Subject: Walking trainer for rehabilitation wards

Hello,

We equip hospitals with therapy machines and need a lower limb rehabilitation exoskeleton: two powered legs on a wheeled frame that also raises and lowers the patient. It is for people relearning to walk after a stroke or spinal injury. One therapist must manage a session alone, so we expect about 100 machines a year.

Patients are 1.50 to 1.90 m tall, weigh up to 100 kg and wear their own shoes. The machine takes them from a backless stool 500 mm high to standing, and can hold their feet clear of the floor. Their whole weight may hang in the body support or rest on the two handholds together. The front stays open. Staff change all body settings without tools.

A stride may take 3 seconds, but should look natural, with the heel rising well behind the body, for tall patients too. The frame keeps up to 0.8 m/s. It works indoors on hard floors with dips of 5 mm, passes doorways 900 mm wide and weighs no more than 140 kg. It runs for three hours on a charge.

Patient and therapist must each be able to stop everything. The frame then halts within 0.3 m, and it stays put on a ramp of 1 in 12 without power. After a power failure, one person must be able to lower the patient and push the frame away. Where the lifting gear passes a fixed edge, finger gaps follow ISO 13854.

This is a mid-priced machine. A general metalworking shop will build it. The volume pays for very few moulds, and the shop's deburring drum can't take large plates.

Kind regards

**Design reasoning**

**What the patient's weight asks**

I estimate the pelvis unit at 31 kg and both powered legs at 18 kg. With the patient, the lift carries 149 kg, or 1,460 N.

The legs could stand the patient up themselves. With a 490 mm thigh at 68 degrees and half the weight on each leg, a knee would need 490 N x 0.45 m = 220 Nm. That means far heavier drives, so the frame lifts the body and the powered legs only swing the patient's own.

The hardest case for the frame is 1,000 N on the handholds, about 230 mm ahead of the hip axis.

**One column, behind the patient**

Two side columns would shorten the lever. At the widest setting the legs reach 299 mm from the middle, so columns 175 deep outside them need at least 2 x (299 + 175) = 948 mm. That fails the doorway. One column behind leaves the front open, with its face 480 mm behind the hip axis.

The mast is a folded S355 channel, 192 x 50 x 6. A closed tube would be stiffer, but the open back gives access to the electronics. Handhold load plus pelvis and legs bend it with about 1.04 kNm. Through the 40 mm cable window its section modulus is about 7.7 cm³, which gives 135 MPa.

Two size 20 rails stand on its ground face. The same load puts 0.92 kNm on the carriage, so each of four blocks, 150 mm apart in height, takes 0.92 / 0.15 / 2 = 3.1 kN.

**A lift that also works by hand**

The hip axis travels from 565 to 1,085 mm. A self-locking trapezoidal screw of 5 mm lead, at 30% efficiency, needs 3.9 Nm; the gear motor gives 3 Nm. A ball screw at 90% needs 1.3 Nm, so I take that and add a brake. The brake holds 0.7 x 5 = 3.5 Nm at the screw, against 1.2 Nm from the load. A safety nut backs up the ball nut.

Without power, a crank goes through the column's cap onto the screw. Turning against the slipping brake takes (3.5 - 1.2) / 0.11 = 21 N plus friction, and the full travel takes 104 turns.

Two 7075 arms, 12 thick, leave the column through 18 mm slots. Brushes close the slots, and at least 27 mm stays free above each arm at the top.

**Four equal joint drives**

In swing, with the hip at 38 degrees and the knee at 49, the longest leg asks about 42 Nm of the hip: 47 from the thigh and the mass at the knee, less 5 from the shank hanging back. The motor gives 0.66 Nm. A 50:1 reducer at 70% yields 23 Nm; 100:1 yields about 46, in line with the unit's 47 Nm rating. A flat strain wave reducer does this in one stage, and its crossed roller bearing carries the link.

The joint's peak is 91 Nm, below the reducer's 110. Its 178 degrees a second covers the fastest phase, where the knee turns 44 degrees in an eighth of a 3 s stride: 117 degrees a second. Each drive has a 1 Nm brake on the rotor. Lugs in curved slots back up the software limits.

The ankle has no motor, which keeps mass off the leg's far end. A torsion spring lifts the toe with about 0.11 Nm a degree x 35 = 3.9 Nm when the foot is square.

**Fitting different bodies**

Thigh length is about 0.245 of stature, or 368 to 466 mm; the thigh sets from 370 to 490. Shod knee height runs from about 453 to 567 mm, and the shank puts the knee axis 442 to 572 over the tread. Both are 40 x 12 bars of 7075 in milled channels, held by sprung pins every 10 mm.

A handwheel sets the space between the hip plates from 305 to 405 mm. Its left- and right-hand threads of 2 mm lead change the width by 4 mm a turn. The hip plates slide on two 20 mm rods. The backrest has 100 mm of depth, also in 10 mm steps.

**Holding the patient**

A padded loop round each thigh carries the weight and hangs from the hip axis, so it swings with the leg. Vest and belt only keep the trunk upright.

The handrails are 30 x 3 S355 tube. With 500 N on each grip, 422 mm ahead of the clamp, the tube sees 500 x 422 / 1,565 = 135 MPa. A steel bar in front helps the guide rods with this load. The rear rod may still take 500 x 417 / 110 = 1.9 kN.

**Grip on the floor**

Four locking castors carry the frame. Rigid drive wheels would lose contact in dips, so each hub motor sits in a sprung trailing fork with 12 mm of movement either way. The spring's 3.75 N/mm x 47 mm, at a lever ratio of 1.92, gives about 340 N on the floor, and 270 N in a 5 mm dip.

The battery sits behind the column as counterweight, and the front castors, when trailing, touch the floor 200 mm ahead of the hip axis. The machine's mass gives about 67 kg·m behind their contact. A patient on the grips takes 3, and the wheel springs take 17. About 47 remains, or 460 Nm, at rest on a level floor. With front castors and drive wheels 200 mm further back only 50 Nm would remain, and a halt alone takes 190. The price is that the frame needs more room to turn.

**Power, stops and cables**

A 48 V, 10 Ah pack holds 480 Wh. Either stop button drops two relays in series, and all seven brakes close. A small wing on each wheel axle holds that brake open for pushing, and levers free the leg joints.

The supply to the pelvis hangs in a U inside the column. One cable per joint crosses hip and knee in a free loop. Each leg draws 10.4 A at its rating, behind a 12 A fuse.

**Pieces for 100 machines**

The base is sawn S235 tube, welded to laser-cut plate. Links, hip plates and arms are milled, since their bores and seats need accuracy; motor housings and shafts are turned. Column covers are laser-cut 5052 sheet with rolled corners. Deck, deck cover, column covers, pelvis bar and backrest spine are too large for the drum, so they get a 0.3 mm edge break by brush. The mast and the back plate need one too, but it isn't in the model yet.

Only the leg covers earn injection moulds. Thigh and shank share one shape, so two mirrored tools make 200 pieces each a year. The notches' sides lean 3.5 degrees so that cavity and core can shut on each other. The battery hood and column skirt are vacuum-formed; the column cap, beam noses and ankle caps are printed in nylon powder.

Motors, reducers, bearings, rails, ball screw, castors, servo drives, battery and panel computer are bought.

**Assembly and service**

The base is welded and coated first, then takes wheels, mast, lift and electronics. The pelvis is built on the carriage arms. Joint drives are built on the bench and hung with the legs; cables, covers and harness follow. The column front's slots are open below, so it lifts off over the arms.

**Check against the brief**

- **Patient size:** met by the leg settings for average proportions only, to within 2 mm at the short end and with 5 mm to spare at the long one. Shins vary by more than that, so the shank's range has still to be worked out from measured legs. Shoes have 114 mm between the foot tray's sides; if the widest don't fit, the tray must grow. The vest's fit and the 100 kg are to be tested.
- **Stool and standing:** met for height. With the hip joint about 90 mm above a 500 mm seat, the axis has 25 mm to spare. The thigh shells reach 100 mm under the thigh's axis, so the stool must end short of them; to be tested. At the top, the longest leg hangs 13 mm clear with the foot square. With the toe sprung up to its stop the heel drops 17 mm, so hip and knee must then bend a little.
- **Weight on support or handholds:** to be tested. The rods beside the arms are the softest link.
- **Settings without tools:** met for lengths, width, backrest, handrails, straps and the optional limit on foot drop. Hexagons would need two tools there, so its screw and lock nut are knurled, 14 mm across, and turn by hand.
- **Stride in 3 s:** to be tested; the lift's 50 mm/s is the limit. The shortest leg's toe clears by only about 6 mm just after toe-off.
- **Natural stride for all:** missed for tall patients. At toe-off a 380/335 leg brings the heel to about 459 mm, and the deck cover starts at 470. The longest leg would reach 576, so it needs a shallower toe-off. Column, deck and rear castors must move back 120 mm, since 576 - 459 = 117. That adds about a fifth to the lift's lever, so arms, mast and guide blocks have to be worked out again.
- **0.8 m/s:** to be tested at 48 V, missed with the battery low. The motors' full speed gives 0.81, and 1 mm of squash in the tyres would use up that margin. With the battery down from 48 to 39 V they would reach only about 0.66, so they need a faster winding or gear.
- **Dips of 5 mm:** met, as the drive wheels can drop 12 mm.
- **Open front:** met at the base, with about 510 mm free even between castors turned inward, but missed at the handrails. The handrail tips leave about 340 mm between them, and the widest patients need 405. The handrails must turn up in their clamps for entry, held by a catch still to be worked out. Entry is then to be tested, as is work by one therapist.
- **Doorway:** met at 818 mm with castors trailing. Turned outward they span about 930, so they must trail first.
- **Mass:** about 122 kg, to be weighed.
- **Three hours:** 480 Wh / 150 W = 3.2 h, to be tested. All motors at their rating draw 29 A at 48 V, but 36 A at the battery's lowest 39 V, over its 30 A fuse. Each leg then draws 12.8 A through its 12 A fuse. The controller needs a current limit for both, which I have yet to set.
- **Halt in 0.3 m:** to be tested on a level floor, and missed down a ramp at full speed. With all the patient's weight on the grips it takes 222 kg x 1.08 m/s² x about 0.8 m = 190 Nm of the 460 that hold the rear castors down. It needs 120 N a wheel, or a friction of 0.43, before brake delay.
- **Ramp:** missed at its foot and top. At the foot the drive wheels, 321 and 719 mm from the castors' contacts, must reach down 321 x 719 / 1,040 / 12 = 18 mm, and they have 12. With the rear castors moved back it becomes 321 x 839 / 1,160 / 12 = 19 mm, so the forks need softer springs and 20 mm of drop. At the top the wheels must rise as far, or the frame rocks on them, so the forks need 20 mm upward too, and more than the present 20 mm between wheel and beam. Braking at both places is then to be tested. On the slope itself it is to be tested; it needs 90 N a wheel, a friction of 0.31, or 0.40 with both wheels in dips. Facing downhill with all the weight on the grips, the slope adds about 140 Nm, and a halt there takes 190 + 140 = 330 of the 460 Nm. From 0.8 m/s the frame can't halt there in 0.3 m: that takes 120 + 90 = 210 N a wheel, and the brake gives 13 Nm / 0.07 m = 186 N. From 0.4 m/s it takes 30 + 90 = 120 N, as on the level, so downhill the frame must be kept to that speed, by a limit still to be worked out.
- **Two stops, lowering and pushing without power:** provided, to be tested.
- **Finger gap:** met above the arms, with at least 27 mm against 25. With the backrest fully back, its spine passes the column's flat face at 8 mm, too tight for a finger, so that part is missed. The column's new place opens it to 128 mm.
- **Cost:** not costed. Bought parts and shop work must be priced before release, and the buyer must be asked for a target.

One more limit: the longest leg held straight and level asks about 100 Nm, over the 91 Nm peak. The controller must keep out of that pose, and the rule for it is yet to be written.

I have yet to draw the new places of column, deck and rear castors, the forks' longer travel and the turning handrails, and to work out the speed limit for ramps; the model below shows none of them. No patient should use the machine until the drive wheels have their new forks and the column has moved, and all of these changes hold up its release.

design.py (build123d, millimetres) builds the pieces and their assembly, and ends with product, the parts list, where each made piece names the folder of its shop programs. Its other words: bodies: what moves as one, the first standing still; joins: how the copies of a body hold; joints: a tree, each at 0 in the pose drawn; stops: copies that meet at the end of a range; couples: gears, screws, belts and cables; rolls: how it runs on the floor; springs: their two ends; order: each copy with the way it comes from, and how far; show: about six seconds of the product at work; along: threaded on before the wire is fixed; slings: cloth or cord fast to two bodies; bends: pressed aside as the other moves; carries: the load of its use; yearly: how many are made in a year; spec: the ratings, loads, sizes and flows of such a product; drives: what moves each axis; tools: tool points with their payload; harnesses: wires and cables with their ends, holds and runs, cut to length. Part 1 of 5:

FILE: design.py
"""Lower limb rehabilitation exoskeleton: two powered legs on the lifting column of a wheeled frame.

The patient faces -y and has +x on the left. The hip axis lies over y = 0.
"""
import functools
import math
from bisect import bisect
from collections import defaultdict, namedtuple
from contextlib import contextmanager
from itertools import accumulate

from build123d import *


X, Y, Z = Vector(1, 0, 0), Vector(0, 1, 0), Vector(0, 0, 1)
CUT, KEEP = Mode.SUBTRACT, Mode.INTERSECT
BOTH = (-1, 1)
SIDES = {"right": -1, "left": 1}
PITCH = {3: 0.5, 4: 0.7, 5: 0.8, 6: 1, 8: 1.25, 10: 1.5, 12: 1.75}
CLEAR = {3: 3.4, 4: 4.5, 5: 5.5, 6: 6.6, 8: 9, 10: 11}
COUNTERSINK = {4: 9, 5: 11.2}  # ISO 10642
LEAD_IN = 0.5
EDGE_BREAK = 0.3  # of laser-cut pieces that are too large for the tumbler

# Settings and pose
HIP_Z = 915
LIFT_RANGE = (-350, 170)  # at the top the longest leg hangs 13 over the floor
WIDTH, WIDTH_RANGE = 315, (305, 405)
DEPTH, DEPTH_RANGE = 120, (70, 170)
THIGH, THIGH_RANGE = 380, (370, 490)
SHANK, SHANK_RANGE = 335, (335, 465)  # the knee axis 442 to 572 over the tread, for a shod patient of up to 1.90 m
INDEX_PITCH, INDEX_HOLE = 10, 5.3
# Each range runs from stop to stop. Within them the controller keeps the feet off the floor and the heels off the column:
# it shortens the toe-off of a long leg, and checks the entered lengths against the height at which the soles take load
HIP_RANGE, KNEE_RANGE, ANKLE_RANGE = (-20, 100), (0, 110), (-30, 20)
POSE = {"right": (16, 6), "left": (-16, 3)}  # flexion of hip and knee

# Base
TRACK = 720
BEAM_W, BEAM_H, BEAM_Z, BEAM_Y = 80, 40, 160, (-265, 850)
TUBE_WALL, TUBE_R = 3, 4.5
NOSE_PLAY = 0.7  # for the scatter of the raw tube's bore and of the print; the adhesive fills it
CROSS_H, CROSS_Y = 30, (522, 800)
CASTER_D, CASTER_W, CASTER_TRAIL, CASTER_Y = 125, 32, 38, (-238, 802)
REAR_SWIVEL = 20
BOSS_LIP = 4
CASTER_H = BEAM_Z - BOSS_LIP
WHEEL_D, WHEEL_Y = 140, 45
CHEEK_GAP, CHEEK_T, CHEEK_L = 63, 4, 250
FORK_GAP, FORK_T, FORK_WEB_Z, FORK_SWING = 52, 4, 24, 7
CHEEK_CLIP, FORK_PIVOT, FORK_STOP = (80, 48), (-100, -16), (50, 2)  # behind and above the axle
WHEEL_SPRING, WHEEL_SPRING_Y = (3, 32, 9, 113), 92  # wire, diameter, coils, free length
BEAM_CLIP_Y = (265, 465)
DECK_Z, DECK_T, DECK_W, DECK_Y = 200, 10, 340, (490, 840)
SKIN_T = 2
APRON_Y, APRON_Z, APRON_W = (470, 882), 75, 632  # at toe-off the heel swings back to y = 459
FLOOR_Z = DECK_Z + SKIN_T
BATTERY, BATTERY_Y = (210, 100, 80), 768
BATTERY_SLOT_Y, CABLE_SLOT = 685, (80, 28)
HOOD, HOOD_Y, HOOD_RIM, HOOD_WALL = (290, 185, 125), 758, 15, 2.3
MAIN_SWITCH_AT, CHARGE_AT = (-95, 10), (95, 10)

# Column
COLUMN_W, COLUMN_Y, COLUMN_TOP, CAP_H = 300, (480, 655), 1420, 24
FRONT_R, REAR_R, SEAM_Y, SEAM_GAP = 30, 20, 629, 0.8
SLOT_W, SLOT_Z = 18, (400, 1185)
FINGER_GAP = 30  # left over an arm at the top of the lift; ISO 13854 asks 25
BRUSH_BACK, BRUSH_T = (8, 3), 1.5
SKIRT_H, SKIRT_WALL = 90, 2.4
MAST_Y, MAST_W, MAST_D, MAST_T, MAST_R, MAST_TOP = 587, 192, 50, 6, 16, 1385
FOOT_T, FOOT_W, FOOT_Y = 8, 270, (497, 645)
FOOT_BOLT_X = 118
MAST_Z = DECK_Z + FOOT_T
WELL_Y = 621  # the cable way through deck and mast foot
POST_Y, PLINTH_POST_Z, FRONT_POST_Z = 615, (308, 384), (430, 950, 1270)
REAR_POST_X, REAR_POST_Z = 74, (295, 980, 1360)
HANDLE_D, HANDLE_Z, HANDLE_KINK, HANDLE_GRIP, HANDLE_RISE, HANDLE_R = 25, (535, 1330), 215, (330, 745), 100, 60
PLUG_LIP = 8
PANEL_Z, STOP_AT, RESET_AT, CRANK_AT = 1230, (0, 1060), (52, 1080), (0, 720)
PANEL_HOLE = 22.5

# Lift
SEAT_T = 0.5  # ground off the mast's face
SEAT_Y = MAST_Y + SEAT_T
RAIL_X, RAIL_Z, RAIL_W, RAIL_L, RAIL_PITCH = 60, 515, 20, 760, 60
BLOCK_H, BLOCK_SPAN = 30, 150
CARRIAGE, CARRIAGE_Z = (222, 15, 230), 985
SCREW_Y, SCREW_LEAD, LIFT_SPEED = 516, 5, 50
SHELF_W, SHELF_NOSE, SHELF_BOLT_X, SHELF_PIN_X = 76, 30, 25, 12
SHELF_PIN_PROUD, PIN_GRIP, DIAMOND_LAND = 7, 5, 1
SHELF_REACH = SEAT_Y - SCREW_Y
NUT_REACH = SHELF_REACH - BLOCK_H - CARRIAGE[1]
NUT_Z, NUT_H = 965, 40
BUFFER_H = 6
MOTOR_SHELF = (410, 16)  # underside, thickness
THRUST_SHELF = (CARRIAGE_Z - CARRIAGE[2] / 2 + LIFT_RANGE[0] - BUFFER_H - 24, 24)
TOP_SHELF = (CARRIAGE_Z + CARRIAGE[2] / 2 + LIFT_RANGE[1] + BUFFER_H, 16)
TOP_BEARING_W, TOP_FLOAT = 9, 2  # the top bearing is free to slide so far each way
SCREW_Z = sum(THRUST_SHELF)
LIMIT_Z, LIMIT_GAP = (SCREW_Z + 20, TOP_SHELF[0] - 20), 1.5  # the carriage covers a sensor 8 before it meets the buffer
FRAME_DRIVE_X, FRAME_DRIVE_Z = {"right wheel": -54, "lift": 0, "left wheel": 54}, 365
TRUNK_CLIP = (606, 790)
MAST_TIE_AT = {"battery": (44, [470]), "right wheel": (-45, [268]), "left wheel": (45, [268]), "panel": (-38, [565, 875, 1010, 1145]), "stop": (38, [920, 1000]),
               "right wheel feed": (-46, [462]), "lift feed": (-15, [462]), "left wheel feed": (18, [462]), "lift brake": (12, [560])}
DECK_CLIP = (150, 590)

# Boards: each socket's kind, mouth and heading, and the nets of the plugs
POWER_BOARD, POWER_BOARD_Z, BOARD_T, BOARD_POST = (140, 190), 700, 1.6, 8
PELVIS_BOARD, PELVIS_BOARD_Y = (90, 70), 357
POWER_SOCKETS = {f"J{k}": (kind, (x, edge * POWER_BOARD[1] / 2), 90 * edge) for k, (kind, x, edge) in enumerate(
    [("XT90", -48, -1), ("Mini-Fit 2x2", -20, -1), ("Mini-Fit 2x2", 16, -1), ("Mini-Fit 2x2", 48, -1), ("Mini-Fit 2x5", -35, 1), ("JST XH 4", -5, 1), ("Mini-Fit 2x2", 42, 1), ("JST XH 2", 12, 1),
     ("JST XH 4", -2, -1)], 1)}
PELVIS_SOCKETS = {"J1": ("Mini-Fit 2x5", (0, PELVIS_BOARD[1] / 2), 90), "J2": ("Mini-Fit 2x2", (-PELVIS_BOARD[0] / 2, 2), 180),
                  "J3": ("Mini-Fit 2x2", (PELVIS_BOARD[0] / 2, 2), 0), "J4": ("JST XH 4", (-PELVIS_BOARD[0] / 2, -17), 180)}
ENCODER_MOUTH = 31
TRUNK_PINS = ["GND", "STOP_A", "GND", "CANL", "GND", "LEG_L", "STOP_B", "LOGIC", "CANH", "LEG_R"]
PATIENT_STOP_PINS, HELPER_STOP_PINS = ["LOGIC", "STOP_A", "GND", "STOP_B"], ["STOP_A", "COIL_A", "STOP_B", "COIL_B"]
RESET_PINS = ["COIL_A", "RESET"]
LIFT_BRAKE_PINS = ["BRAKE_FEED", "BRAKE-", "BRAKE+", "BRAKE-"]  # from the drive, to the brake
ENCODER_PINS = ["+5V", "GND", "SCK", "MISO", "MOSI", "CS_ROTOR", "CS_JOINT"]


def bus_pins(rail):
    return ["GND", "CANL", rail, "CANH"]


# Pelvis: heights are over the hip axis, but BACK_Z is over the floor
ARM_X, ARM_T = 102.5, 12
ARM_ROOT_Y = SEAT_Y - BLOCK_H - CARRIAGE[1]
ARM_TAIL_Y = ARM_ROOT_Y - 30
ARM_TOP = SLOT_Z[1] - FINGER_GAP - LIFT_RANGE[1] - HIP_Z  # where it passes the slot
ARM_UNDER = ARM_TOP - 75
ROD_D, ROD_Y, ROD_Z = 20, (215, 295), 53
SPINDLE_Y, SPINDLE_LEAD = sum(ROD_Y) / 2, 2
PELVIS_D, PELVIS_H = 134, 50
PELVIS_TOP, PELVIS_UNDER = ROD_Z + PELVIS_H / 2, ROD_Z - PELVIS_H / 2
HIP_PLATE_T, END_T, SHROUD_T = 16, 15, 1.5
PELVIS_BAR_T, PELVIS_BAR_PITCH = 6, 26
SACRAL_PAD = (280, 10)  # its face stays behind the backrest's at every depth
BUSHING_L, BUSHING_FLANGE = 80, 8
END_X = WIDTH_RANGE[1] / 2 - BUSHING_FLANGE + BUSHING_L
SLEEVE_L = WIDTH_RANGE[0] / 2 - BUSHING_FLANGE - ARM_X - ARM_T / 2
GLAND_AT, STOP_LEAD_AT = (359, 55), (335, 45)
ARM_TIES = [(ARM_TAIL_Y + 7, -34), (466, ARM_UNDER + 7)]
HIP_CLIPS = {"rear": (270, 4, 0), "front": (135, -18, 65)}  # y, z, slope
BRIDGE_Y, BRIDGE_L, BRIDGE_FLOOR = 318, 160, 12
SPINE_W, SPINE_T, SPINE_R, SPINE_TOP, SPINE_TAIL = 100, 12, 20, 440, 270
GIB_T, GIB_PIN_X, GIB_PIN_Y = 8, 20, 37
GLIDE_W, GLIDE_T, GLIDE_X = 20, 0.5, 38
SHIM_W, SHIM_T, SPINE_PLAY = 18, 1, 0.3
HANDRAIL_D, HANDRAIL_X, HANDRAIL_Y, HANDRAIL_TIP, HANDRAIL_R = 30, 305, (277, -95), (-112, -188, 44), 90
HANDRAIL_WALL, REACH_PITCH, REACH_PIN_Y = 3, 25, 14
CLAMP_Y, CLAMP_L, CLAMP_H, CLAMP_AXIS, CLAMP_SLIT = 232, 84, 47, 20, (6, 8)
BACK_Z, BACK_H, BACK_W, BACK_T, PAD_T, HIDE_T = 1012, 523, (280, 200), 6, 25, 1

# Bands: half depth, half width and corner radius outside, height
VEST, VEST_Z = (118, 165, 80, 195), 1232
BELT, BELT_Z = (118, 160, 80, 80), 1074
STRAP_Z = {"upper chest": 1287, "lower chest": 1187, "waist": BELT_Z}
STRAP_CLAMP, STRAP_CLAMP_X = (24, 50, 2), 90
CHEST_WEB_W, NARROW_WEB_W = 38, 25
SHOULDER_X, SHOULDER_Z, SHOULDER_RISE, SHOULDER_LEAN = 54, 1285, 185, 12
SHOULDER_KNEE, SHOULDER_SLOPE, SHOULDER_BUCKLE_AT = 88, 55, 32  # where the strap turns back over the chest, and its slope from there
STERNUM_Z, STERNUM_HALF = 1347, 80
# A thigh's loop: how far its middle lies under the hip axis in front, and its slope down to the crotch
SLING_DROP, SLING_SLOPE = 113, 10
SLING_T, SLING_EDGE_R = 3, 5
LUG_W, LUG_TOP, LUG_SLOT_Z, SLING_BUCKLE_Z = 76, 104, 68, 92
# The cuffs are drawn on a slim patient; their laps and straps let out to a thigh of 650 and a calf of 500 girth
THIGH_CUFF, THIGH_CUFF_AT = (100, 70, 54, 100), 178
SHANK_CUFF, SHANK_CUFF_AT = (76, 69, 50, 160), 115
CUFF_SPACER = (44, 6)
ANKLE_BAND, ANKLE_BAND_T = (66, 58, 38, 38), 4
ANKLE_PLATE, ANKLE_PAD_T = (44, 30, 3), 6
BUCKLE_BASE = 1.5
HOOK_TAPE = (38, 40, 1.5)
JOINT_PAD, HEAD_SINK = (114, 6), (8, 2.5)
SHELL_T, LINER_T, VEST_T, WEB_T, WEB_W = 4, 5, 5, 2, 50
SHELL_LIP, SHELL_BACK, SHELL_H = 20, 0, 70

# Joint drive: z points outward along the axis from the face of the link before, and the link runs along -y
RATIO = 100
REDUCER_D, REDUCER_Z = 110, (8, 28)
CASE_PCD, OUTPUT_PCD, SHIELD_PCD, BRAKE_PCD, ENCODER_PCD = 102, 74, 76, 50, 64
FLANGE_D, FLANGE_T, SPIGOT_D, SEAL_D = 84, 7, 30, 92
STATOR_D, STATOR_Z, BARREL_D = 69, 35, 84
CASE_TOP, SHIELD_Z, BRAKE_Z, MAGNET_Z, ENCODER_Z, ENCODER_D = 32, 53, 58, 68.5, 73, 72
BEARING_Z, BEARING_W, PRELOAD_GAP = (24, 50), 6, 0.8
WAVE_Z, LEAD_Z, RELEASE_Z = (11, 21), 48, 6.8
RIM_BORE, PILOT_Z, RELIEF_Z = 86, 25.5, 29
STOP_R, LUG_SWEEP, PIN_D, PIN_SLOT, HEAD_R = 51, 16, 6, 7, 58
LINK_Z, LINK_R, LINK_W, LINK_L = (1, 10), 57.5, 82, 250
BAR_W, BAR_T, BAR_PLAY = 40, 12, 0.1
CHANNEL_W, CHANNEL_FROM = 64, 105
KEEPER_T = 8
KEEPER_Z = -BAR_T - BAR_PLAY
PLUNGER_AT, TRAVEL_PIN_AT = 215, 240
SERVO, SERVO_AT = (52, 40, 24), 108
CLIP_REACH = 11
LINK_CLIPS = [((24, -158), 25), ((20, -203), -50)]  # place and heading of the two cables that leave a left link
COVER_WALL, CROWN_D, CROWN_Z, TRIM_D, TRIM_T = 2.5, 102, 80, 86, 3
COVER_ROWS = [(x, -half, half, LINK_Z[0] - 1, top, 4, LINK_Z[0]) for x, half, top in
              [(-63, 63, 73), (10, 63, 73), (45, 58, 71), (80, 52, 56), (115, 48, 45), (170, 46, 41), (228, 45, 38)]]
COVER_VENT_AT, NOTCH_L, SHUT_OFF = 42, 36, 3.5  # the notches' sides lean by SHUT_OFF degrees, since cavity and core shut on each other there
COVER_ENDS = dict(start=(63, "z"), end=(16, "flat"))

# Ankle and foot
ANKLE_R, ANKLE_PIN_R, ANKLE_H, ANKLE_CAP_H = 35, 26, 115, 35
PIVOT_D, ANKLE_BORE, PIVOT_STUD, COLLAR_TOP, ARBOR_D = 25, 28, 16, 7, 24
THRUST_D, THRUST_T, THRUST_PLAY, ANKLE_BUSH_L = 44, 1.5, 0.15, 10
STIRRUP_T, STIRRUP_Z = 12, -BAR_T - THRUST_T - THRUST_PLAY
STIRRUP_CLIP = (18, -66)
# The drop stop screw is drawn backed off. Run in to 3 from the middle and locked, it keeps a stiff or spastic foot square
DROP_STOP_L, DROP_STOP_TIP, DROP_STOP_GRIP = 40, 17, (14, 6)  # diameter and height of the knurled grips, which just clear the stirrup
SOLE_X, SOLE_W, TRAY_W, TRAY_T, TRAY_H, TREAD_T, FILM_T = (-190, 70), 98, 124, 5, 42, 2, 0.5
TRAY_HOLE_Z = 30
FOOT_STRAPS = {"Instep": (-62, 92, 44), "Toe": (-120, 72, 29)}  # place along the foot, height, corner radius
SPRING_WIRE, SPRING_R, SPRING_PITCH, SPRING_LEG, SPRING_PRELOAD = 4, 15, 4.4, 23, 40  # it gives up 5 degrees as it settles on its arbor
SPRING_SPLAY = math.degrees(math.asin((SPRING_R + (PIN_D + SPRING_WIRE) / 2) / ANKLE_PIN_R))
SPRING_WRAP = 4 * 360 + 2 * SPRING_SPLAY


# ---------------------------------------------------------------- features

# A pattern of holes: mouths, way in, size, depth; how: cut, drill, tap, ream, bore or counterbore; head: (d, depth) of a counterbore, (d, 0) of a countersink
Holes = namedtuple("Holes", "at way d depth how blind head pitch", defaults=("drill", False, None, None))
# A turned piece: (d, from, to) of each step outside and inside
Turned = namedtuple("Turned", "outside inside edge", defaults=((), 0.3))


def polar(r, angle):
    return r * math.cos(math.radians(angle)), r * math.sin(math.radians(angle))


def circle_of(count, pcd, z, start=0, about=(0, 0)):
    return [(about[0] + x, about[1] + y, z) for x, y in (polar(pcd / 2, start + 360 * k / count) for k in range(count))]


def level(points, z):
    return [(p[0], p[1], z) for p in points]


def across(size):
    return -size / 2, size / 2


def block(xs, ys, zs, mode=Mode.ADD):
    with Locations(tuple(sum(span) / 2 for span in (xs, ys, zs))):
        Box(*(abs(b - a) for a, b in (xs, ys, zs)), mode=mode)


def rod(d, starts, way, length, mode=Mode.ADD):
    with Locations(*(Plane(start, z_dir=way) for start in starts)):
        Cylinder(d / 2, length, align=(Align.CENTER, Align.CENTER, Align.MIN), mode=mode)


def disc(d, z0, z1, mode=Mode.ADD):
    rod(d, [(0, 0, z0)], Z, z1 - z0, mode)


def drill(*patterns):
    for h in patterns:
        rod(h.d, h.at, h.way, h.depth, CUT)
        if h.how == "tap" and h.blind:
            rod(round(h.d - PITCH[h.d], 1), h.at, h.way, h.depth + 3 * PITCH[h.d], CUT)
        elif h.how in ("drill", "ream") and h.blind:
            with Locations(*(Plane(Vector(p) + h.way * h.depth, z_dir=h.way) for p in h.at)):
                Cone(h.d / 2, 0, 0.3 * h.d, align=(Align.CENTER, Align.CENTER, Align.MIN), mode=CUT)
        head = h.head or (h.how == "bore" and (h.d + 2 * LEAD_IN, 0))
        if head and head[1]:
            rod(head[0], h.at, h.way, head[1], CUT)
        elif head:
            with Locations(*(Plane(p, z_dir=h.way) for p in h.at)):
                Cone(head[0] / 2, h.d / 2, (head[0] - h.d) / 2, align=(Align.CENTER, Align.CENTER, Align.MIN), mode=CUT)


def brushed(blank, t):
    """A sheet of thickness t with the cut edges of its outline and slots broken on both faces. Round holes are drawn sharp"""
    with BuildPart() as part:
        add(blank)
        normals = defaultdict(list)
        for face in part.faces():
            for edge in face.edges():
                normals[edge].append(face.normal_at(edge @ 0.5))
        square = [edge for edge, ways in normals.items() if abs(ways[0].dot(ways[-1])) < 0.1]
        chamfer([edge for edge in square if not edge.is_closed and abs(edge.length - t) > 0.01], EDGE_BREAK)
    return part.part


def corner(before, at, after, r):
    """Start, middle and end of the arc that rounds a corner."""
    u, v = (before - at).normalized(), (after - at).normalized()
    half = math.acos(u.dot(v)) / 2
    return at + u * (r / math.tan(half)), at + (u + v).normalized() * (r / math.sin(half) - r), at + v * (r / math.tan(half))


def outline(points, plane=Plane.XY):
    """A closed sketch through corners (u, v) or (u, v, radius)."""
    spots = [Vector(p[0], p[1]) for p in points]
    turns = [corner(spots[k - 1], spots[k], spots[(k + 1) % len(spots)], p[2]) if len(p) > 2 else (spots[k],) for k, p in enumerate(points)]
    with BuildSketch(plane) as sketch:
        with BuildLine():
            for last, turn in zip(turns[-1:] + turns, turns):
                if (turn[0] - last[-1]).length > 1e-6:
                    Line(last[-1], turn[0])
                if len(turn) > 1:
                    ThreePointArc(*turn)
        make_face()
    return sketch.sketch


def mirrored(half):
    """The corners of an outline that is symmetric about its second axis."""
    return [*half, *((-p[0], *p[1:]) for p in reversed(half))]


def band(points, t, plane=Plane.XY):
    """The section of a bent sheet. The points follow one face, and the thickness lies to their left."""
    spots = [Vector(p[0], p[1]) for p in points]
    normals = [Z.cross((b - a).normalized()) for a, b in zip(spots, spots[1:])]
    other = []
    for p, spot, m, n in zip(points, spots, normals[:1] + normals, normals + normals[-1:]):
        q = spot + (m + n) * (t / (1 + m.dot(n)))
        other.append((q.X, q.Y, *(r - math.copysign(t, m.cross(n).Z) for r in p[2:])))
    return outline([*points, *reversed(other)], plane)


def panel(us, vs, r, plane=Plane.XY):
    return outline([(us[0], vs[0], r), (us[1], vs[0], r), (us[1], vs[1], r), (us[0], vs[1], r)], plane)


def hexagon(flats, z):
    with BuildSketch(Plane.XY.offset(z)) as sketch:
        RegularPolygon(flats / 2, 6, major_radius=False)
    return sketch.sketch


def flatted(d, flat, z):
    """A round of diameter d with a flat at x = flat."""
    with BuildSketch(Plane.XY.offset(z)) as sketch:
        Circle(d / 2)
        with Locations((flat + d / 2, 0)):
            Rectangle(d, d, mode=CUT)
    return sketch.sketch


def kidney(r, first, last, width, z=0):
    """A curved strip with round ends between two angles, counted from -y toward +x."""
    with BuildSketch(Plane.XY.offset(z)) as sketch:
        with BuildLine(mode=Mode.PRIVATE):
            path = CenterArc((0, 0), r, first - 90, last - first)
        SlotArc(path, width)
    return sketch.sketch


def stop_slot(r, first, last, sweep=0):
    """The slot in which a stop pin, or a lug of that sweep, swings between two angles."""
    beyond = sweep / 2 - math.degrees((PIN_SLOT - PIN_D) / 2 / r)
    return kidney(r, first - beyond, last + beyond, PIN_SLOT)


def flank(steps, edge, out):
    """(r, z) along the outside (out = 1) or the bore (out = -1) of a turned piece, its edges chamfered."""
    points = []
    for k, (d, z0, z1) in enumerate(steps):
        for z, way, other in ((z0, 1, k - 1), (z1, -1, k + 1)):
            rise = out * (d - steps[other][0]) / 2 if 0 <= other < len(steps) else math.inf
            size = rise if rise < 2 * edge else edge
            points += [(round(d / 2 - out * size, 6), z), (d / 2, z + way * size)][::way] if rise > 0 else [(d / 2, z)]
    return points


def profile(t):
    inside = flank(t.inside, t.edge, -1) or [(0, t.outside[0][1]), (0, t.outside[-1][2])]
    points = flank(t.outside, t.edge, 1) + inside[::-1]
    return outline(list(dict.fromkeys(points)), Plane.XZ)


def ring(outer, inner, z0, z1):
    return profile(Turned([(outer, z0, z1)], [(inner, z0, z1)], 0))


def bent_tube(points, r, d, wall):
    with BuildPart() as part:
        with BuildLine() as path:
            FilletPolyline(*points, radius=r)
        with BuildSketch(Plane(points[0], z_dir=Vector(points[1]) - Vector(points[0]))):
            Circle(d / 2)
            Circle(d / 2 - wall, mode=CUT)
        sweep(path=path.wire())
    return part.part


def lapped_hoop(size, inset, t, gap, beyond=15):
    """A band round trunk or limb along z, with +x behind. In front one end is tucked far under the other, so that it can be let out or drawn in."""
    (a, b, r), under = (v - inset for v in size[:3]), t + gap
    tongue = [(r + beyond - a, b - under), (under - a, b - under, r - under), (under - a, -b, r)]
    extrude(band([*tongue, (a, -b, r), (a, b, r), (-a, b, r), (-a, r - b)], t), size[3] / 2, both=True)


def section(x, y0, y1, z0, z1, n, mid, slope, side):
    """The outline across X at x: y0 to y1 wide at height mid, z0 to z1 high. n: 2 an ellipse, 3 full, 6 nearly square; (above, below) if they differ. Both halves lean in from mid by slope, the draft."""
    y, half, edges = (y0 + y1) / 2, (y1 - y0) / 2, []
    for high, power in zip((z1 - mid, z0 - mid), n if isinstance(n, tuple) else (n, n)):
        if abs(high) < 1e-6:
            edges.append(Edge.make_line((x, y1, mid), (x, y0, mid)))
            continue
        lean = min(slope * abs(high), 0.6 * half)
        turns = [k * math.pi / 400 for k in range(401)]
        rise = [abs(math.sin(t)) ** (2 / power) if 0 < k < 400 else 0 for k, t in enumerate(turns)]
        fine = [Vector(x, y + (half - lean * r) * math.copysign(abs(math.cos(t)) ** (2 / power), math.cos(t)), mid + high * r) for t, r in zip(turns, rise)]
        run = [0, *accumulate((b - a).length for a, b in zip(fine, fine[1:]))]
        spots = [(bisect(run, s := run[-1] * k / 12) - 1, s) for k in range(1, 12)]
        points = [fine[0], *(fine[i] + (fine[i + 1] - fine[i]) * ((s - run[i]) / (run[i + 1] - run[i])) for i, s in spots), fine[-1]]
        ways = [Vector(0, -lean, way * high).normalized() * (run[-1] / 12) for way in (1, -1)]
        edges.append(Edge.make_spline(points, ways, parameters=list(range(13)), scale=False))
    return Wire([edges[side < 0], Edge.make_line((x, y0, mid), (x, y1, mid))] if side else edges)


def rounded(s, depth, how):
    """Rows that close the end s over depth: a "dome", a barrel about "y" or "z" (which narrows at its tip, for draft), or "flat" with an edge of that radius."""
    x, y0, y1, z0, z1, n, mid = s
    y, out = (y0 + y1) / 2, []
    for f in (0.12, 0.2, 0.3, 0.4, 0.5, 0.6, 0.7, 0.8, 0.87, 0.93, 0.97, 0.99, 1):
        fy, fz = {"dome": (f, f), "y": (1, f), "z": (f, 1 - (1 - f) ** 4 * 1.3), "flat": (1, 1)}[how]
        edge = abs(depth) * (1 - f) * (how == "flat")
        out.append((x + depth * (1 - math.sqrt(1 - f * f)), y + (y0 - y) * fy + edge, y + (y1 - y) * fy - edge, mid + (z0 - mid) * fz + edge, mid + (z1 - mid) * fz - edge, n, mid))
    return out


def even(rows):
    """Rows at even steps, on curves that pass through the given ones and never overshoot them: a loft through uneven sections bulges."""
    flat = [(*r[:5], *(r[5] if isinstance(r[5], tuple) else (r[5], r[5])), r[6]) for r in rows]
    steps = [math.hypot(b[0] - a[0], max(abs(v - u) for u, v in zip(a[1:5], b[1:5]))) for a, b in zip(flat, flat[1:])]
    rates = [[(v - u) / h for u, v in zip(a, b)] for a, b, h in zip(flat, flat[1:], steps)]
    slopes = [rates[0], *([2 * p * q / (p + q) if p * q > 0 else 0 for p, q in zip(a, b)] for a, b in zip(rates, rates[1:])), rates[-1]]
    out, count = [], min(max(round(sum(steps) / 15), 20), 40)
    for i in range(count):
        s, k = i * sum(steps) / (count - 1), 0
        while k < len(steps) - 1 and s > steps[k]:
            s, k = s - steps[k], k + 1
        t, h = s / steps[k], steps[k]
        r = [(1 + 2 * t) * (1 - t) ** 2 * a + t * (1 - t) ** 2 * h * p + t * t * (3 - 2 * t) * b + t * t * (t - 1) * h * q for a, b, p, q in zip(flat[k], flat[k + 1], slopes[k], slopes[k + 1])]
        out.append((*r[:5], (r[5], r[6]), r[7]))
    return out


def laid(rows, wall, start, end, past):
    rows = [(*r[:5], r[5] if len(r) > 5 else 2.5, r[6] if len(r) > 6 else (r[3] + r[4]) / 2) for r in rows]
    if wall:
        slope = lambda k, i: (rows[min(k + 1, len(rows) - 1)][i] - rows[max(k - 1, 0)][i]) / (rows[min(k + 1, len(rows) - 1)][0] - rows[max(k - 1, 0)][0])
        rows = [(r[0], *(r[i] + wall * math.hypot(1, slope(k, i)) * (1 if i % 2 else -1) for i in range(1, 5)), *r[5:]) for k, r in enumerate(rows)]
    for way, how in ((1, start), (-1, end)):
        first, rest = (rows[0], rows[1:]) if way > 0 else (rows[-1], rows[-2::-1])
        first = (first[0] + way * (wall if how else -past * bool(wall)), *first[1:])
        rows = ((rounded(first, way * max(how[0] - wall, 1), how[1]) if how else [first]) + rest)[::way]
    return even(rows)


def body(rows, wall=0.0, start=None, end=None, side=0, past=1.0, draft=1.5, at=Plane.XY):
    """A smooth solid along X through rows (x, y0, y1, z0, z1, n, mid); n and mid may be left off; mid = z0 (a flat bottom) is for solid bodies with square or dome ends only.
    start, end: (depth, "dome", "y", "z" or "flat") closes that end inside the first or last x, round or with an edge radius, and the next row lies further in than depth; None cuts it square and leaves it open.
    With wall: the room inside, which runs past an open end. side: 1 or -1 gives only what lies above or below mid; a room then reaches 1 past it, so that a half shell is the one less the other. at: where X, Y and Z lie."""
    rows = [(*r[:6], r[6] - side * bool(wall)) for r in laid(rows, wall, start, end, past)]
    near = [(rows[max(k - 1, 0)], rows[min(k + 1, len(rows) - 1)]) for k in range(len(rows))]
    steep = [min(math.hypot(1, max(abs(b[1] - a[1]), abs(b[2] - a[2])) / (b[0] - a[0])), 4) for a, b in near]
    return Solid.make_loft([at * section(*r, math.tan(math.radians(draft)) * s, side) for r, s in zip(rows, steep)])


# ---------------------------------------------------------------- list of pieces

PIECES = {}
WHITE, BLACK, COPPER = "#f1f1f0 paint", "#1b1b1d paint", "#b5683a anodised aluminium"
WHITE_PLASTIC, CLOTH, WEBBING = "#f1f1f0 plastic", "#17181b fabric", "#34363a fabric"


def thread(d, start, end, male=True, pitch=None):
    return {"male": male, "d": d, "pitch": pitch or PITCH[d], "from": list(start), "to": list(end)}


def listed(entry, holes, threads):
    def enter(make):
        tapped = [thread(h.d, p, Vector(p) + h.way * h.depth, False, h.pitch) for h in holes if h.how == "tap" for p in h.at]
        folder = make.__name__.removeprefix("make_")
        make.piece, make.holes = folder.replace("_", " ").capitalize(), list(holes)
        PIECES[make.piece] = entry | ({} if "bought" in entry else {"folder": folder}) | ({"threads": [*tapped, *threads]} if tapped or threads else {})
        return functools.cache(make)
    return enter


def made(material, finish, *holes, threads=(), **more):
    return listed({"material": material, "finish": finish, **more}, holes, threads)


def bought(name, finish, grams, *holes, threads=(), **more):
    return listed({"bought": name, "finish": finish, "grams": grams, **more}, holes, threads)


STEEL, STRONG_STEEL, SHAFT_STEEL = "mild steel S235", "structural steel S355", "alloy steel 42CrMo4"
ALLOY, HARD_ALLOY, SHEET_ALLOY = "aluminium 6061-T6", "aluminium 7075-T6", "aluminium 5052-H32"

# ---------------------------------------------------------------- base

BEAM_SEATS = Holes([(0, y, -BEAM_H / 2) for y in CASTER_Y], Z, 22, BEAM_H)
BEAM_TAPS = [Holes([(0, y, -BEAM_H / 2)], Z, d, TUBE_WALL, "tap") for y, d in ((WHEEL_Y + WHEEL_SPRING_Y, 5), *((y, 4) for y in BEAM_CLIP_Y))]


@made(STEEL, WHITE, BEAM_SEATS, *BEAM_TAPS)
def make_side_beam():
    with BuildPart() as part:
        with BuildSketch(Plane.XZ.offset(-BEAM_Y[1])):
            RectangleRounded(BEAM_W, BEAM_H, TUBE_R)
            RectangleRounded(BEAM_W - 2 * TUBE_WALL, BEAM_H - 2 * TUBE_WALL, TUBE_R - TUBE_WALL, mode=CUT)
        extrude(amount=BEAM_Y[1] - BEAM_Y[0])
        drill(BEAM_SEATS, *BEAM_TAPS)
    return part.part


CROSS_VENT = Holes([(0, 0, -CROSS_H / 2)], Z, 5, TUBE_WALL)
CROSS_RELIEFS = Holes([(s * FOOT_BOLT_X, 0, CROSS_H / 2) for s in BOTH], -Z, 13, TUBE_WALL)  # for the tips of the mast's bolts


@made(STEEL, WHITE, CROSS_VENT, CROSS_RELIEFS)
def make_cross_tube():
    with BuildPart() as part:
        with BuildSketch(Plane.YZ):
            RectangleRounded(BEAM_W, CROSS_H, TUBE_R)
            RectangleRounded(BEAM_W - 2 * TUBE_WALL, CROSS_H - 2 * TUBE_WALL, TUBE_R - TUBE_WALL, mode=CUT)
        extrude(amount=(TRACK - BEAM_W) / 2, both=True)
        drill(CROSS_VENT, CROSS_RELIEFS)
    return part.part


CASTER_BOSS = Turned([(32, -BOSS_LIP, 0), (BEAM_SEATS.d - 0.2, 0, BEAM_H)], edge=LEAD_IN)
CASTER_TAP = Holes([(0, 0, -BOSS_LIP)], Z, 12, 26, "tap", True)


@made(STEEL, WHITE, CASTER_TAP)
def make_caster_boss():
    """Welded into both walls of a beam, and dressed flush on top"""
    with BuildPart() as part:
        revolve(profile(CASTER_BOSS), Axis.Z)
        drill(CASTER_TAP)
    return part.part


@made(STEEL, WHITE)
def make_ledge():
    """Carries the edge of the deck cover beside a beam"""
    with BuildPart() as part:
        block(across(DECK_T), DECK_Y, across(DECK_T))
    return part.part


@made("PA12", WHITE)
def make_beam_nose():
    """A round end for a side beam, with a hollow spigot that is bonded into the tube."""
    w, h = BEAM_W - 2 * TUBE_WALL - NOSE_PLAY, BEAM_H - 2 * TUBE_WALL - NOSE_PLAY
    with BuildPart() as part:
        extrude(outline(mirrored([(BEAM_W / 2, 0), (BEAM_W / 2, 42, 36)])), BEAM_H / 2, both=True)
        fillet([e for e in part.edges() if abs(e.center().Z) > 1 and e.center().Y > 1], TUBE_R)
        extrude(panel(across(w), across(h), 2, Plane.XZ), 14)
        chamfer(part.edges().group_by(Axis.Y)[0], LEAD_IN)
        extrude(outline(mirrored([(w / 2 - 2.5, -14), (w / 2 - 2.5, 39, 32)])), h / 2 - 2.5, both=True, mode=CUT)
    return part.part


CASTER = "swivel castor 125 mm with M12 stem and total-lock brake, 100 kg"
AXLE = Vector(0, CASTER_TRAIL, CASTER_D / 2 - CASTER_H)


@bought(CASTER, "zinc steel", 90, threads=[thread(12, (0, 0, 0), (0, 0, 22))])
def make_caster_stem():
    with BuildPart() as part:
        disc(12, 0, 22)
        extrude(hexagon(24, -6), 6)
        disc(20, -18, -6)
    return part.part


@bought(CASTER, "#d9dadb paint", 400)
def make_braked_caster_fork():
    """The pedal tilts to lock wheel and swivel; drawn as part of the fork"""
    with BuildPart() as part:
        extrude(outline([(-22, -16), (-14, -50, 30), (AXLE.Y - 6, AXLE.Z - 14, 10), (AXLE.Y + 18, AXLE.Z - 8, 10), (36, -30, 30), (22, -16)], Plane.YZ), CASTER_W / 2 + 6, both=True)
        block(across(CASTER_W + 4), (-40, 80), (-130, -26), CUT)
        revolve(outline([(0, -24), (28, -24), (28, -6, 6), (0, -6)], Plane.XZ), Axis.Z)
        disc(20.1, -18.1, -6, CUT)
        rod(12, [AXLE - X * (CASTER_W / 2 + 8)], X, CASTER_W + 16)
        extrude(band([(24, -24), (70, -24, 12), (104, -40)], 5, Plane.YZ), 17, both=True)
    return part.part


@bought(CASTER, "#c4c6c8 plastic", 170)
def make_caster_hub():
    with BuildPart() as part:
        revolve(outline(mirrored([(CASTER_W / 2 + 1.8, 6.05), (CASTER_W / 2 + 1.8, 14), (13, 20), (13, 42), (CASTER_W / 2, 46), (CASTER_W / 2, 50)])), Axis.X)
    return part.part


@bought(CASTER, "#3c3d40 rubber", 150)
def make_caster_tyre():
    with BuildPart() as part:
        revolve(outline(mirrored([(CASTER_W / 2, 50), (CASTER_W / 2, CASTER_D / 2, 10)])), Axis.X)
    return part.part


FORK_X, CHEEK_X, CHEEK_TOP = FORK_GAP / 2 + FORK_T, CHEEK_GAP / 2 + CHEEK_T, BEAM_Z - WHEEL_D / 2
CHEEK_TAP = Holes([(CHEEK_T / 2, *CHEEK_CLIP)], -X, 4, CHEEK_T, "tap")


@made(STEEL, WHITE, CHEEK_TAP)
def make_wheel_cheek():
    """Two of them shield a drive wheel and carry the pivot of its fork; the curved slot ends the fork's swing."""
    arm = Vector(FORK_STOP) - Vector(FORK_PIVOT)
    swing = FORK_SWING - math.degrees(0.5 / arm.length)
    with BuildPart() as part:
        with BuildSketch(Plane.YZ):
            add(outline([(-CHEEK_L / 2, CHEEK_TOP), (-CHEEK_L / 2, -36, 35), (-14, -36, 3), (-14, 27, 13), (14, 27, 13), (14, -36, 3),
                         (80, -36, 35), (CHEEK_L / 2, 50, 40), (CHEEK_L / 2, CHEEK_TOP)]))
            with BuildLine(mode=Mode.PRIVATE):
                path = CenterArc(FORK_PIVOT, arm.length, X.get_angle(arm) - swing, 2 * swing)
            SlotArc(path, 9.5, mode=CUT)
        extrude(amount=CHEEK_T / 2, both=True)
        drill(CHEEK_TAP, Holes([(CHEEK_T / 2, *FORK_PIVOT)], -X, CLEAR[6], CHEEK_T, "cut"))
    return part.part


FORK_STOP_TAPS = [Holes([(s * FORK_X, *FORK_STOP)], X * -s, 5, FORK_T, "tap") for s in BOTH]


@made(STEEL, WHITE, Holes([(FORK_X, *FORK_PIVOT)], -X, 12, 2 * FORK_X, "ream"), *FORK_STOP_TAPS,
      Holes([(0, WHEEL_SPRING_Y, FORK_WEB_Z)], -Z, 5, FORK_T, "tap"))
def make_wheel_fork():
    """A trailing arm that lets the drive wheel rise and fall by 12; its slots take the flats of the axle. Its pivot lies low, so that braking lifts it little"""
    nose, (web, tail), (under, over) = FORK_PIVOT[0] - 14, (WHEEL_SPRING_Y + y for y in across(32)), (FORK_PIVOT[1] + z for z in across(28))
    relief = FORK_WEB_Z - 11
    with BuildPart() as part:
        extrude(band(mirrored([(FORK_X, under), (FORK_X, FORK_WEB_Z, 2.25 * FORK_T)]), FORK_T, Plane.XZ.offset(-web)), tail - web, dir=Y)
        for s in BOTH:
            block((s * FORK_GAP / 2, s * FORK_X), (nose, web), (under, 28))
        extrude(outline([(nose, under, 12), (nose + 28, under, 20), (-30, -13, 20), (-5.1, -13), (-5.1, 6), (5.1, 6), (5.1, -13), (web, -13, 20), (tail, 0, 6), (tail, FORK_WEB_Z),
                         (web, FORK_WEB_Z), (web, relief), (web - 20, relief, 10), (24, 28, 20), (-24, 28, 30), (nose, over, 12)], Plane.YZ), FORK_X, both=True, mode=KEEP)
        drill(*make_wheel_fork.holes)
    return part.part


FORK_SHAFT_TAPS = [Holes([(0, 0, s * CHEEK_GAP / 2)], Z * -s, 6, 12, "tap") for s in BOTH]


@bought("ground stainless shaft 10 f7 x 63, both ends tapped M6", "stainless steel", 33, *FORK_SHAFT_TAPS, material="stainless steel 304")
def make_fork_shaft():
    with BuildPart() as part:
        revolve(profile(Turned([(9.97, *across(CHEEK_GAP))])), Axis.Z)
        drill(*FORK_SHAFT_TAPS)
    return part.part


@bought("flanged sintered bronze bush 10 x 12 x 5", "bronze", 2)
def make_fork_bush():
    with BuildPart() as part:
        revolve(profile(Turned([(12.04, -FORK_T, 0), (18, 0, 1.2)], [(10.02, -FORK_T, 1.2)])), Axis.Z)
    return part.part


SPRING_SEAT = Turned([(25, 0, 10)], [(CLEAR[5], 0, 10)], LEAD_IN)
SEAT_SCREW = Holes([(0, 0, 10)], -Z, CLEAR[5], 10)


@made(ALLOY, "aluminium")
def make_spring_seat():
    """Centres an end of a wheel spring"""
    with BuildPart() as part:
        revolve(profile(SPRING_SEAT), Axis.Z)
    return part.part


WHEEL_SPRING_L = CHEEK_TOP - FORK_WEB_Z


@made("spring steel", "zinc steel")
def make_wheel_spring():
    """Presses the drive wheel onto the floor with 340 N, and with 270 N in a hollow of 5"""
    wire, d, *_ = WHEEL_SPRING
    return plain_ring(d, d - 2 * wire, 0, WHEEL_SPRING_L)


HUB_MOTOR = "geared hub motor 5.5 inch 48 V 100 W, 5 Nm, with Hall sensors, spring-applied brake of 13 Nm and self-resetting hand release"
AXLE_END = FORK_X + 12
RELEASE_WING = (7, 9, 3)  # length, width and thickness; the axle nut passes over it


@bought(HUB_MOTOR, "steel", 800, threads=[thread(12, (s * FORK_GAP / 2, 0, 0), (s * AXLE_END, 0, 0)) for s in BOTH])
def make_hub_motor_stator():
    """A quarter turn of the wing on the outer end holds the brake open until power returns, so that the frame can be pushed"""
    length, width, t = RELEASE_WING
    with BuildPart() as part:
        rod(12, [(-AXLE_END, 0, 0)], X, 2 * AXLE_END)
        block(across(2 * AXLE_END), across(10), across(12), KEEP)
        rod(18, [(-FORK_GAP / 2, 0, 0)], X, FORK_GAP)
        rod(90, [(-14, 0, 0)], X, 28)
        extrude(panel((AXLE_END - length, AXLE_END + length), across(width), 3), t / 2, both=True)
    return part.part


@bought(HUB_MOTOR, "#c9cacb rubber", 900)
def make_hub_motor_wheel():
    with BuildPart() as part:
        revolve(outline(mirrored([(14.2, 46), (14.2, 9.05), (24, 9.05), (24, 30), (20, 52), (22, 54), (22, WHEEL_D / 2, 12)])), Axis.X)
    return part.part


FOOT_BOLTS = [(s * x, y - MAST_Y) for s in BOTH for x, y in ((62, 623), (FOOT_BOLT_X, WELL_Y), (FOOT_BOLT_X, CROSS_Y[0]))]
BATTERY_EARS = [(s * (BATTERY[0] / 2 + 9), t * 35) for s in BOTH for t in BOTH]
HOOD_EARS = [(s * (HOOD[0] / 2 + 9), t * 50) for s in BOTH for t in BOTH]
APRON_SCREWS = [(s * 156, 570 - MAST_Y) for s in BOTH]
SKIN_SCREWS = [*APRON_SCREWS, *((x, y + HOOD_Y - MAST_Y) for x, y in HOOD_EARS)]
DECK_TAPS = [Holes(level(FOOT_BOLTS, 0), -Z, 10, DECK_T, "tap"),
             Holes([(x, y + BATTERY_Y - MAST_Y, 0) for x, y in BATTERY_EARS], -Z, 5, DECK_T, "tap"),
             Holes(level([*SKIN_SCREWS, *((s * DECK_CLIP[0], DECK_CLIP[1] - MAST_Y) for s in BOTH)], 0), -Z, 4, DECK_T, "tap")]


def off_mast(*ys):
    """Places along the base, counted from the face of the mast."""
    return [y - MAST_Y for y in ys]


def cut_deck():
    with BuildPart() as part:
        extrude(panel(across(DECK_W), off_mast(*DECK_Y), 15), -DECK_T)
        with BuildSketch():
            with Locations((0, WELL_Y - MAST_Y), (0, BATTERY_SLOT_Y - MAST_Y)):
                SlotOverall(*CABLE_SLOT)
            with Locations((0, 545 - MAST_Y), (0, BATTERY_Y - MAST_Y)):
                RectangleRounded(180, 76, 15)
        extrude(amount=-DECK_T, mode=CUT)
        drill(*DECK_TAPS)
    return part.part


@made(STEEL, WHITE, *DECK_TAPS)
def make_deck():
    return brushed(cut_deck(), DECK_T)


@bought("oval rubber grommet for an 80 x 28 slot in 10 mm plate", "black rubber", 8, material="rubber EPDM")
def make_deck_grommet():
    with BuildPart() as part:
        for grow, z0, z1, mode in ((0, 0, DECK_T, Mode.ADD), (6, -2, 0, Mode.ADD), (-3, -2, DECK_T, CUT)):
            with BuildSketch(Plane.XY.offset(z0)):
                SlotOverall(*(size + grow for size in CABLE_SLOT))
            extrude(amount=z1 - z0, mode=mode)
    return part.part


APRON_HOLES = Holes(level(SKIN_SCREWS, SKIN_T), -Z, 5, SKIN_T, "cut")


def cut_deck_cover():
    front, rear = off_mast(*APRON_Y)
    with BuildPart() as part:
        extrude(band([(rear, BEAM_Z - DECK_Z), (rear, SKIN_T, 30), (front, SKIN_T, 20), (front, APRON_Z - DECK_Z)], SKIN_T, Plane.YZ), APRON_W / 2, both=True)
        extrude(panel(across(FOOT_W + 4), off_mast(FOOT_Y[0] - 2, FOOT_Y[1] + 2), 12), SKIN_T, mode=CUT)
        extrude(panel(across(BATTERY[0] + 44), off_mast(BATTERY_SLOT_Y - 16, BATTERY_Y + 56), 12), SKIN_T, mode=CUT)
        drill(APRON_HOLES)
    return part.part


@made(SHEET_ALLOY, WHITE)
def make_deck_cover():
    return brushed(cut_deck_cover(), SKIN_T)


BATTERY_SOCKETS, BATTERY_SOCKET_Z = {"XT90": (-15, 21.5, 10.5, 10), "XT30": (50, 10.7, 5.7, 8)}, 58  # place, width, height, depth
BATTERY_HOLES = Holes(level(BATTERY_EARS, 4), -Z, CLEAR[5], 4)


@bought("lithium battery pack 13S 48 V 10 Ah, 30 A, with BMS protection, thermistor, 30 A fuse at its outlet, and charge port with 5 A fuse and blocking diode", "#25364f plastic", 3000)
def make_battery():
    with BuildPart() as part:
        extrude(panel(across(BATTERY[0]), across(BATTERY[1]), 6), BATTERY[2])
        extrude(panel(across(BATTERY[0] + 34), across(BATTERY[1] - 12), 6), 4)
        for x, w, h, depth in BATTERY_SOCKETS.values():
            with Locations((x, -BATTERY[1] / 2, BATTERY_SOCKET_Z)):
                Box(w, 2 * depth, h, mode=CUT)
            rod(h / 2, [(x + dx, 1 - BATTERY[1] / 2, BATTERY_SOCKET_Z) for dx in across(0.45 * w)], Y, depth - 1)
        drill(BATTERY_HOLES)
    return part.part


def hood_form(grow):
    """The hood's drafted dome, inside (0) or outside (the wall)."""
    with BuildPart() as part:
        extrude(panel(across(HOOD[0] - 8 + 2 * grow), across(HOOD[1] - 8 + 2 * grow), 30 + grow), HOOD[2] + grow, taper=4)
        fillet(part.edges().group_by(Axis.Z)[-1], 18 + grow)
    return part.part


HOOD_HOLES = Holes(level(HOOD_EARS, HOOD_WALL), -Z, 5, HOOD_WALL)
HOOD_PORTS = Holes(level([MAIN_SWITCH_AT, CHARGE_AT], HOOD[2] + HOOD_WALL), -Z, PANEL_HOLE, HOOD_WALL)


@made("ABS V0", WHITE_PLASTIC, HOOD_HOLES, HOOD_PORTS)
def make_battery_hood():
    with BuildPart() as part:
        block(across(HOOD[0] + 2 * HOOD_RIM + 4), across(HOOD[1] + HOOD_RIM), (0, HOOD_WALL))
        add(hood_form(HOOD_WALL))
        add(hood_form(0), mode=CUT)
        drill(HOOD_HOLES, HOOD_PORTS)
    return part.part


# ---------------------------------------------------------------- column

FOOT_HOLES = Holes(level(FOOT_BOLTS, FOOT_T), -Z, CLEAR[10], FOOT_T, "cut")


@made(STRONG_STEEL, BLACK)
def make_mast_foot():
    with BuildPart() as part:
        extrude(panel(across(FOOT_W), off_mast(*FOOT_Y), 12), FOOT_T)
        with BuildSketch(), Locations((0, WELL_Y - MAST_Y)):
            SlotOverall(*(size + 4 for size in CABLE_SLOT))
        extrude(amount=FOOT_T, mode=CUT)
        drill(FOOT_HOLES)
    return part.part


def corners(size, inset=5):
    return [(s * (size[0] / 2 - inset), t * (size[1] / 2 - inset)) for s in BOTH for t in BOTH]


RAIL_STATIONS = range(20, RAIL_L, RAIL_PITCH)
SERVO_SCREWS = [(s * 14, 0) for s in BOTH]
SHELF_BOLTS = [Holes([(s * SHELF_BOLT_X, MAST_T, z + t / 2) for s in BOTH], -Y, CLEAR[8], MAST_T, "cut") for z, t in (MOTOR_SHELF, THRUST_SHELF, TOP_SHELF)]
SHELF_PINS = [Holes([(s * SHELF_PIN_X, SEAT_T, z + t / 2) for s in BOTH], Y, PIN_D - 0.02, MAST_T - SEAT_T, "ream") for z, t in (MOTOR_SHELF, THRUST_SHELF, TOP_SHELF)]

RAIL_TAPS = Holes([(s * RAIL_X, SEAT_T, RAIL_Z + z) for s in BOTH for z in RAIL_STATIONS], Y, 5, MAST_T - SEAT_T, "tap")
RAIL_PINS = Holes([(-RAIL_X - (RAIL_W + PIN_D) / 2, SEAT_T, RAIL_Z + z + RAIL_PITCH / 2) for z in (RAIL_STATIONS[0], RAIL_STATIONS[-2])], Y, PIN_D - 0.02, MAST_T - SEAT_T, "ream")
POWER_POSTS = [*corners(POWER_BOARD), *((x, -20) for x in across(POWER_BOARD[0] - 10))]
LIMIT_TAPS = Holes([(0, MAST_T, z) for z in LIMIT_Z], -Y, 12, MAST_T, "tap", pitch=1)
SERVO_TAPS = Holes([(x + dx, MAST_T, FRAME_DRIVE_Z) for x in FRAME_DRIVE_X.values() for dx, _ in SERVO_SCREWS], -Y, 3, MAST_T, "tap")
POWER_TAPS = Holes([(x, MAST_T, POWER_BOARD_Z + z) for x, z in POWER_POSTS], -Y, 3, MAST_T, "tap")
REAR_POSTS = Holes([(s * REAR_POST_X, MAST_T, z) for s in BOTH for z in REAR_POST_Z], -Y, 4, MAST_T, "tap")
SIDE_POSTS = [Holes([(s * MAST_W / 2, POST_Y - MAST_Y, z) for z in PLINTH_POST_Z + FRONT_POST_Z], X * -s, 4, MAST_T, "tap") for s in BOTH]
HANDLE_BOLTS = [Holes([(s * MAST_W / 2, POST_Y - MAST_Y, z) for z in HANDLE_Z], X * -s, CLEAR[10], MAST_T) for s in BOTH]
TRUNK_TAP = Holes([(MAST_W / 2, TRUNK_CLIP[0] - MAST_Y, TRUNK_CLIP[1])], -X, 4, MAST_T, "tap")
MAST_TIES = Holes([(x + s * 6, 0, z) for s in BOTH for x, heights in MAST_TIE_AT.values() for z in heights], Y, 6, MAST_T, "cut")
MAST_HOLES = [*SHELF_BOLTS, *SHELF_PINS, RAIL_PINS, RAIL_TAPS, LIMIT_TAPS, SERVO_TAPS, POWER_TAPS, REAR_POSTS, *SIDE_POSTS, *HANDLE_BOLTS, TRUNK_TAP, MAST_TIES]
LEAD_WINDOW_Z, MAST_WINDOW_Z = 270, 920


def folded_mast():
    half = MAST_W / 2
    with BuildPart() as part:
        extrude(band([(-half, MAST_D), (-half, 0, MAST_R), (half, 0, MAST_R), (half, MAST_D)], MAST_T, Plane.XY.offset(MAST_Z)), MAST_TOP - MAST_Z)
        with BuildSketch(Plane.XZ):
            for z, length in ((LEAD_WINDOW_Z, 80), (MAST_WINDOW_Z, 500), (1335, 70)):
                with Locations((0, z)):
                    SlotOverall(length, 40, rotation=90)
        extrude(amount=-MAST_T, mode=CUT)
        drill(*(holes for holes in MAST_HOLES if holes.how == "cut"))
    return part.part


@made(STRONG_STEEL, BLACK, *MAST_HOLES)
def make_mast():
    """A folded channel with the electronics between its flanges. Rails and shelves stand on its bare, ground face; a dowel and a diamond pin place each shelf, two dowels the right rail, and the carriage the left one."""
    with BuildPart() as part:
        add(folded_mast())
        block(across(MAST_W), (0, SEAT_T), (MAST_Z, MAST_TOP), CUT)
        drill(*(holes for holes in MAST_HOLES if holes.how != "cut"))
    return part.part


HEM_Z, EAVES_Z = FLOOR_Z + 3, COLUMN_TOP - CAP_H
CAP_SCREW = (555 - MAST_Y, -9)
FRONT_Y = COLUMN_Y[0] - MAST_Y


def side_screws(y, heights):
    return [Holes([(s * COLUMN_W / 2, y, z) for z in heights], X * -s, 5, SKIN_T, "cut") for s in BOTH]


PLINTH_SCREWS, FRONT_SCREWS = (side_screws(POST_Y - MAST_Y, heights) for heights in (PLINTH_POST_Z, FRONT_POST_Z))
CAP_SCREWS = side_screws(CAP_SCREW[0], [EAVES_Z + CAP_SCREW[1]])
TONGUE_SCREWS = Holes([(s * 10, FRONT_Y, MOTOR_SHELF[0] + MOTOR_SHELF[1] / 2) for s in BOTH], Y, 5, SKIN_T, "cut")


def front_section(z):
    return band(mirrored([(-COLUMN_W / 2, SEAM_Y - MAST_Y), (-COLUMN_W / 2, FRONT_Y, FRONT_R)]), SKIN_T, Plane.XY.offset(z))


def cut_column_front():
    with BuildPart() as part:
        extrude(front_section(SLOT_Z[0]), EAVES_Z - SLOT_Z[0])
        with BuildSketch(Plane.XZ), Locations(*((s * ARM_X, SLOT_Z[0]) for s in BOTH)):
            SlotOverall(2 * (SLOT_Z[1] - SLOT_Z[0]), SLOT_W, rotation=90)
        extrude(amount=-FRONT_Y, mode=CUT)
        with BuildSketch(Plane.YZ), Locations(*((POST_Y - MAST_Y + 20, z) for z in HANDLE_Z)):
            SlotCenterToCenter(40, HANDLE_D + 3)
        extrude(amount=COLUMN_W / 2, both=True, mode=CUT)
        drill(*FRONT_SCREWS, *CAP_SCREWS, TONGUE_SCREWS)
    return part.part


@made(SHEET_ALLOY, WHITE)
def make_column_front():
    """Its slots are open below, so that it lifts off over the arms."""
    return brushed(cut_column_front(), SKIN_T)


@bought("strip brush 785 long, self-adhesive back 8 x 3, nylon bristles 9", "black plastic", 25, material="PA6", flexible=True)
def make_slot_brush():
    """Two of them meet behind a slot and close it. The bristles are drawn as a sheet, parted where the arm and its cable pass"""
    edge = SLOT_W / 2
    with BuildPart() as part:
        block((edge, edge + BRUSH_BACK[0]), across(BRUSH_BACK[1]), SLOT_Z)
        low, high, parted = HIP_Z + ARM_UNDER - 20, HIP_Z + ARM_TOP, ARM_T / 2
        extrude(outline([(edge, SLOT_Z[0]), (edge, SLOT_Z[1]), (0, SLOT_Z[1]), (0, high + 8), (parted, high), (parted, low), (0, low - 8), (0, SLOT_Z[0])], Plane.XZ), BRUSH_T / 2, both=True)
    return part.part


def cut_column_plinth():
    with BuildPart() as part:
        extrude(front_section(HEM_Z), SLOT_Z[0] - SEAM_GAP - HEM_Z)
        drill(*PLINTH_SCREWS)
    return part.part


@made(SHEET_ALLOY, WHITE)
def make_column_plinth():
    """Covers the lift motor and carries the skirt."""
    return brushed(cut_column_plinth(), SKIN_T)


BACK_Y = COLUMN_Y[1] - MAST_Y
VESA = corners((75, 75), 0)  # VESA 75
REAR_SCREWS = Holes([(x, BACK_Y, z) for x, _, z in REAR_POSTS.at], -Y, 5, SKIN_T, "cut")
PANEL_SCREWS = Holes([(x, BACK_Y - SKIN_T, PANEL_Z + z) for x, z in VESA], Y, CLEAR[4], SKIN_T, "cut")
PANEL_SOCKET = (-40, -62)
REAR_PORTS = Holes([(x, BACK_Y, z) for x, z in (STOP_AT, RESET_AT, (PANEL_SOCKET[0], PANEL_Z + PANEL_SOCKET[1]))], -Y, PANEL_HOLE, SKIN_T, "cut")
CRANK_CLIP_SCREWS = Holes([(CRANK_AT[0] + s * 12, BACK_Y - SKIN_T, CRANK_AT[1]) for s in BOTH], Y, CLEAR[4], SKIN_T, "cut")


def cut_column_back():
    half, seam = COLUMN_W / 2, SEAM_Y - MAST_Y + SEAM_GAP
    with BuildPart() as part:
        extrude(band([(half, seam), (half, BACK_Y, REAR_R), (-half, BACK_Y, REAR_R), (-half, seam)], SKIN_T, Plane.XY.offset(HEM_Z)), EAVES_Z - HEM_Z)
        with BuildSketch(Plane.XZ), Locations((0, 400), (0, 930)), GridLocations(70, 12, 2, 5):
            SlotOverall(56, 4)  # vents
        extrude(amount=-BACK_Y, mode=CUT)
        drill(REAR_SCREWS, PANEL_SCREWS, REAR_PORTS, CRANK_CLIP_SCREWS)
    return part.part


@made(SHEET_ALLOY, WHITE)
def make_column_back():
    return brushed(cut_column_back(), SKIN_T)


def column_plan(grow, z, nose=0):
    front, back = off_mast(COLUMN_Y[0] - grow - nose, COLUMN_Y[1] + grow)
    return outline(mirrored([(COLUMN_W / 2 + grow, front, FRONT_R + grow), (COLUMN_W / 2 + grow, back, REAR_R + grow)]), Plane.XY.offset(z))
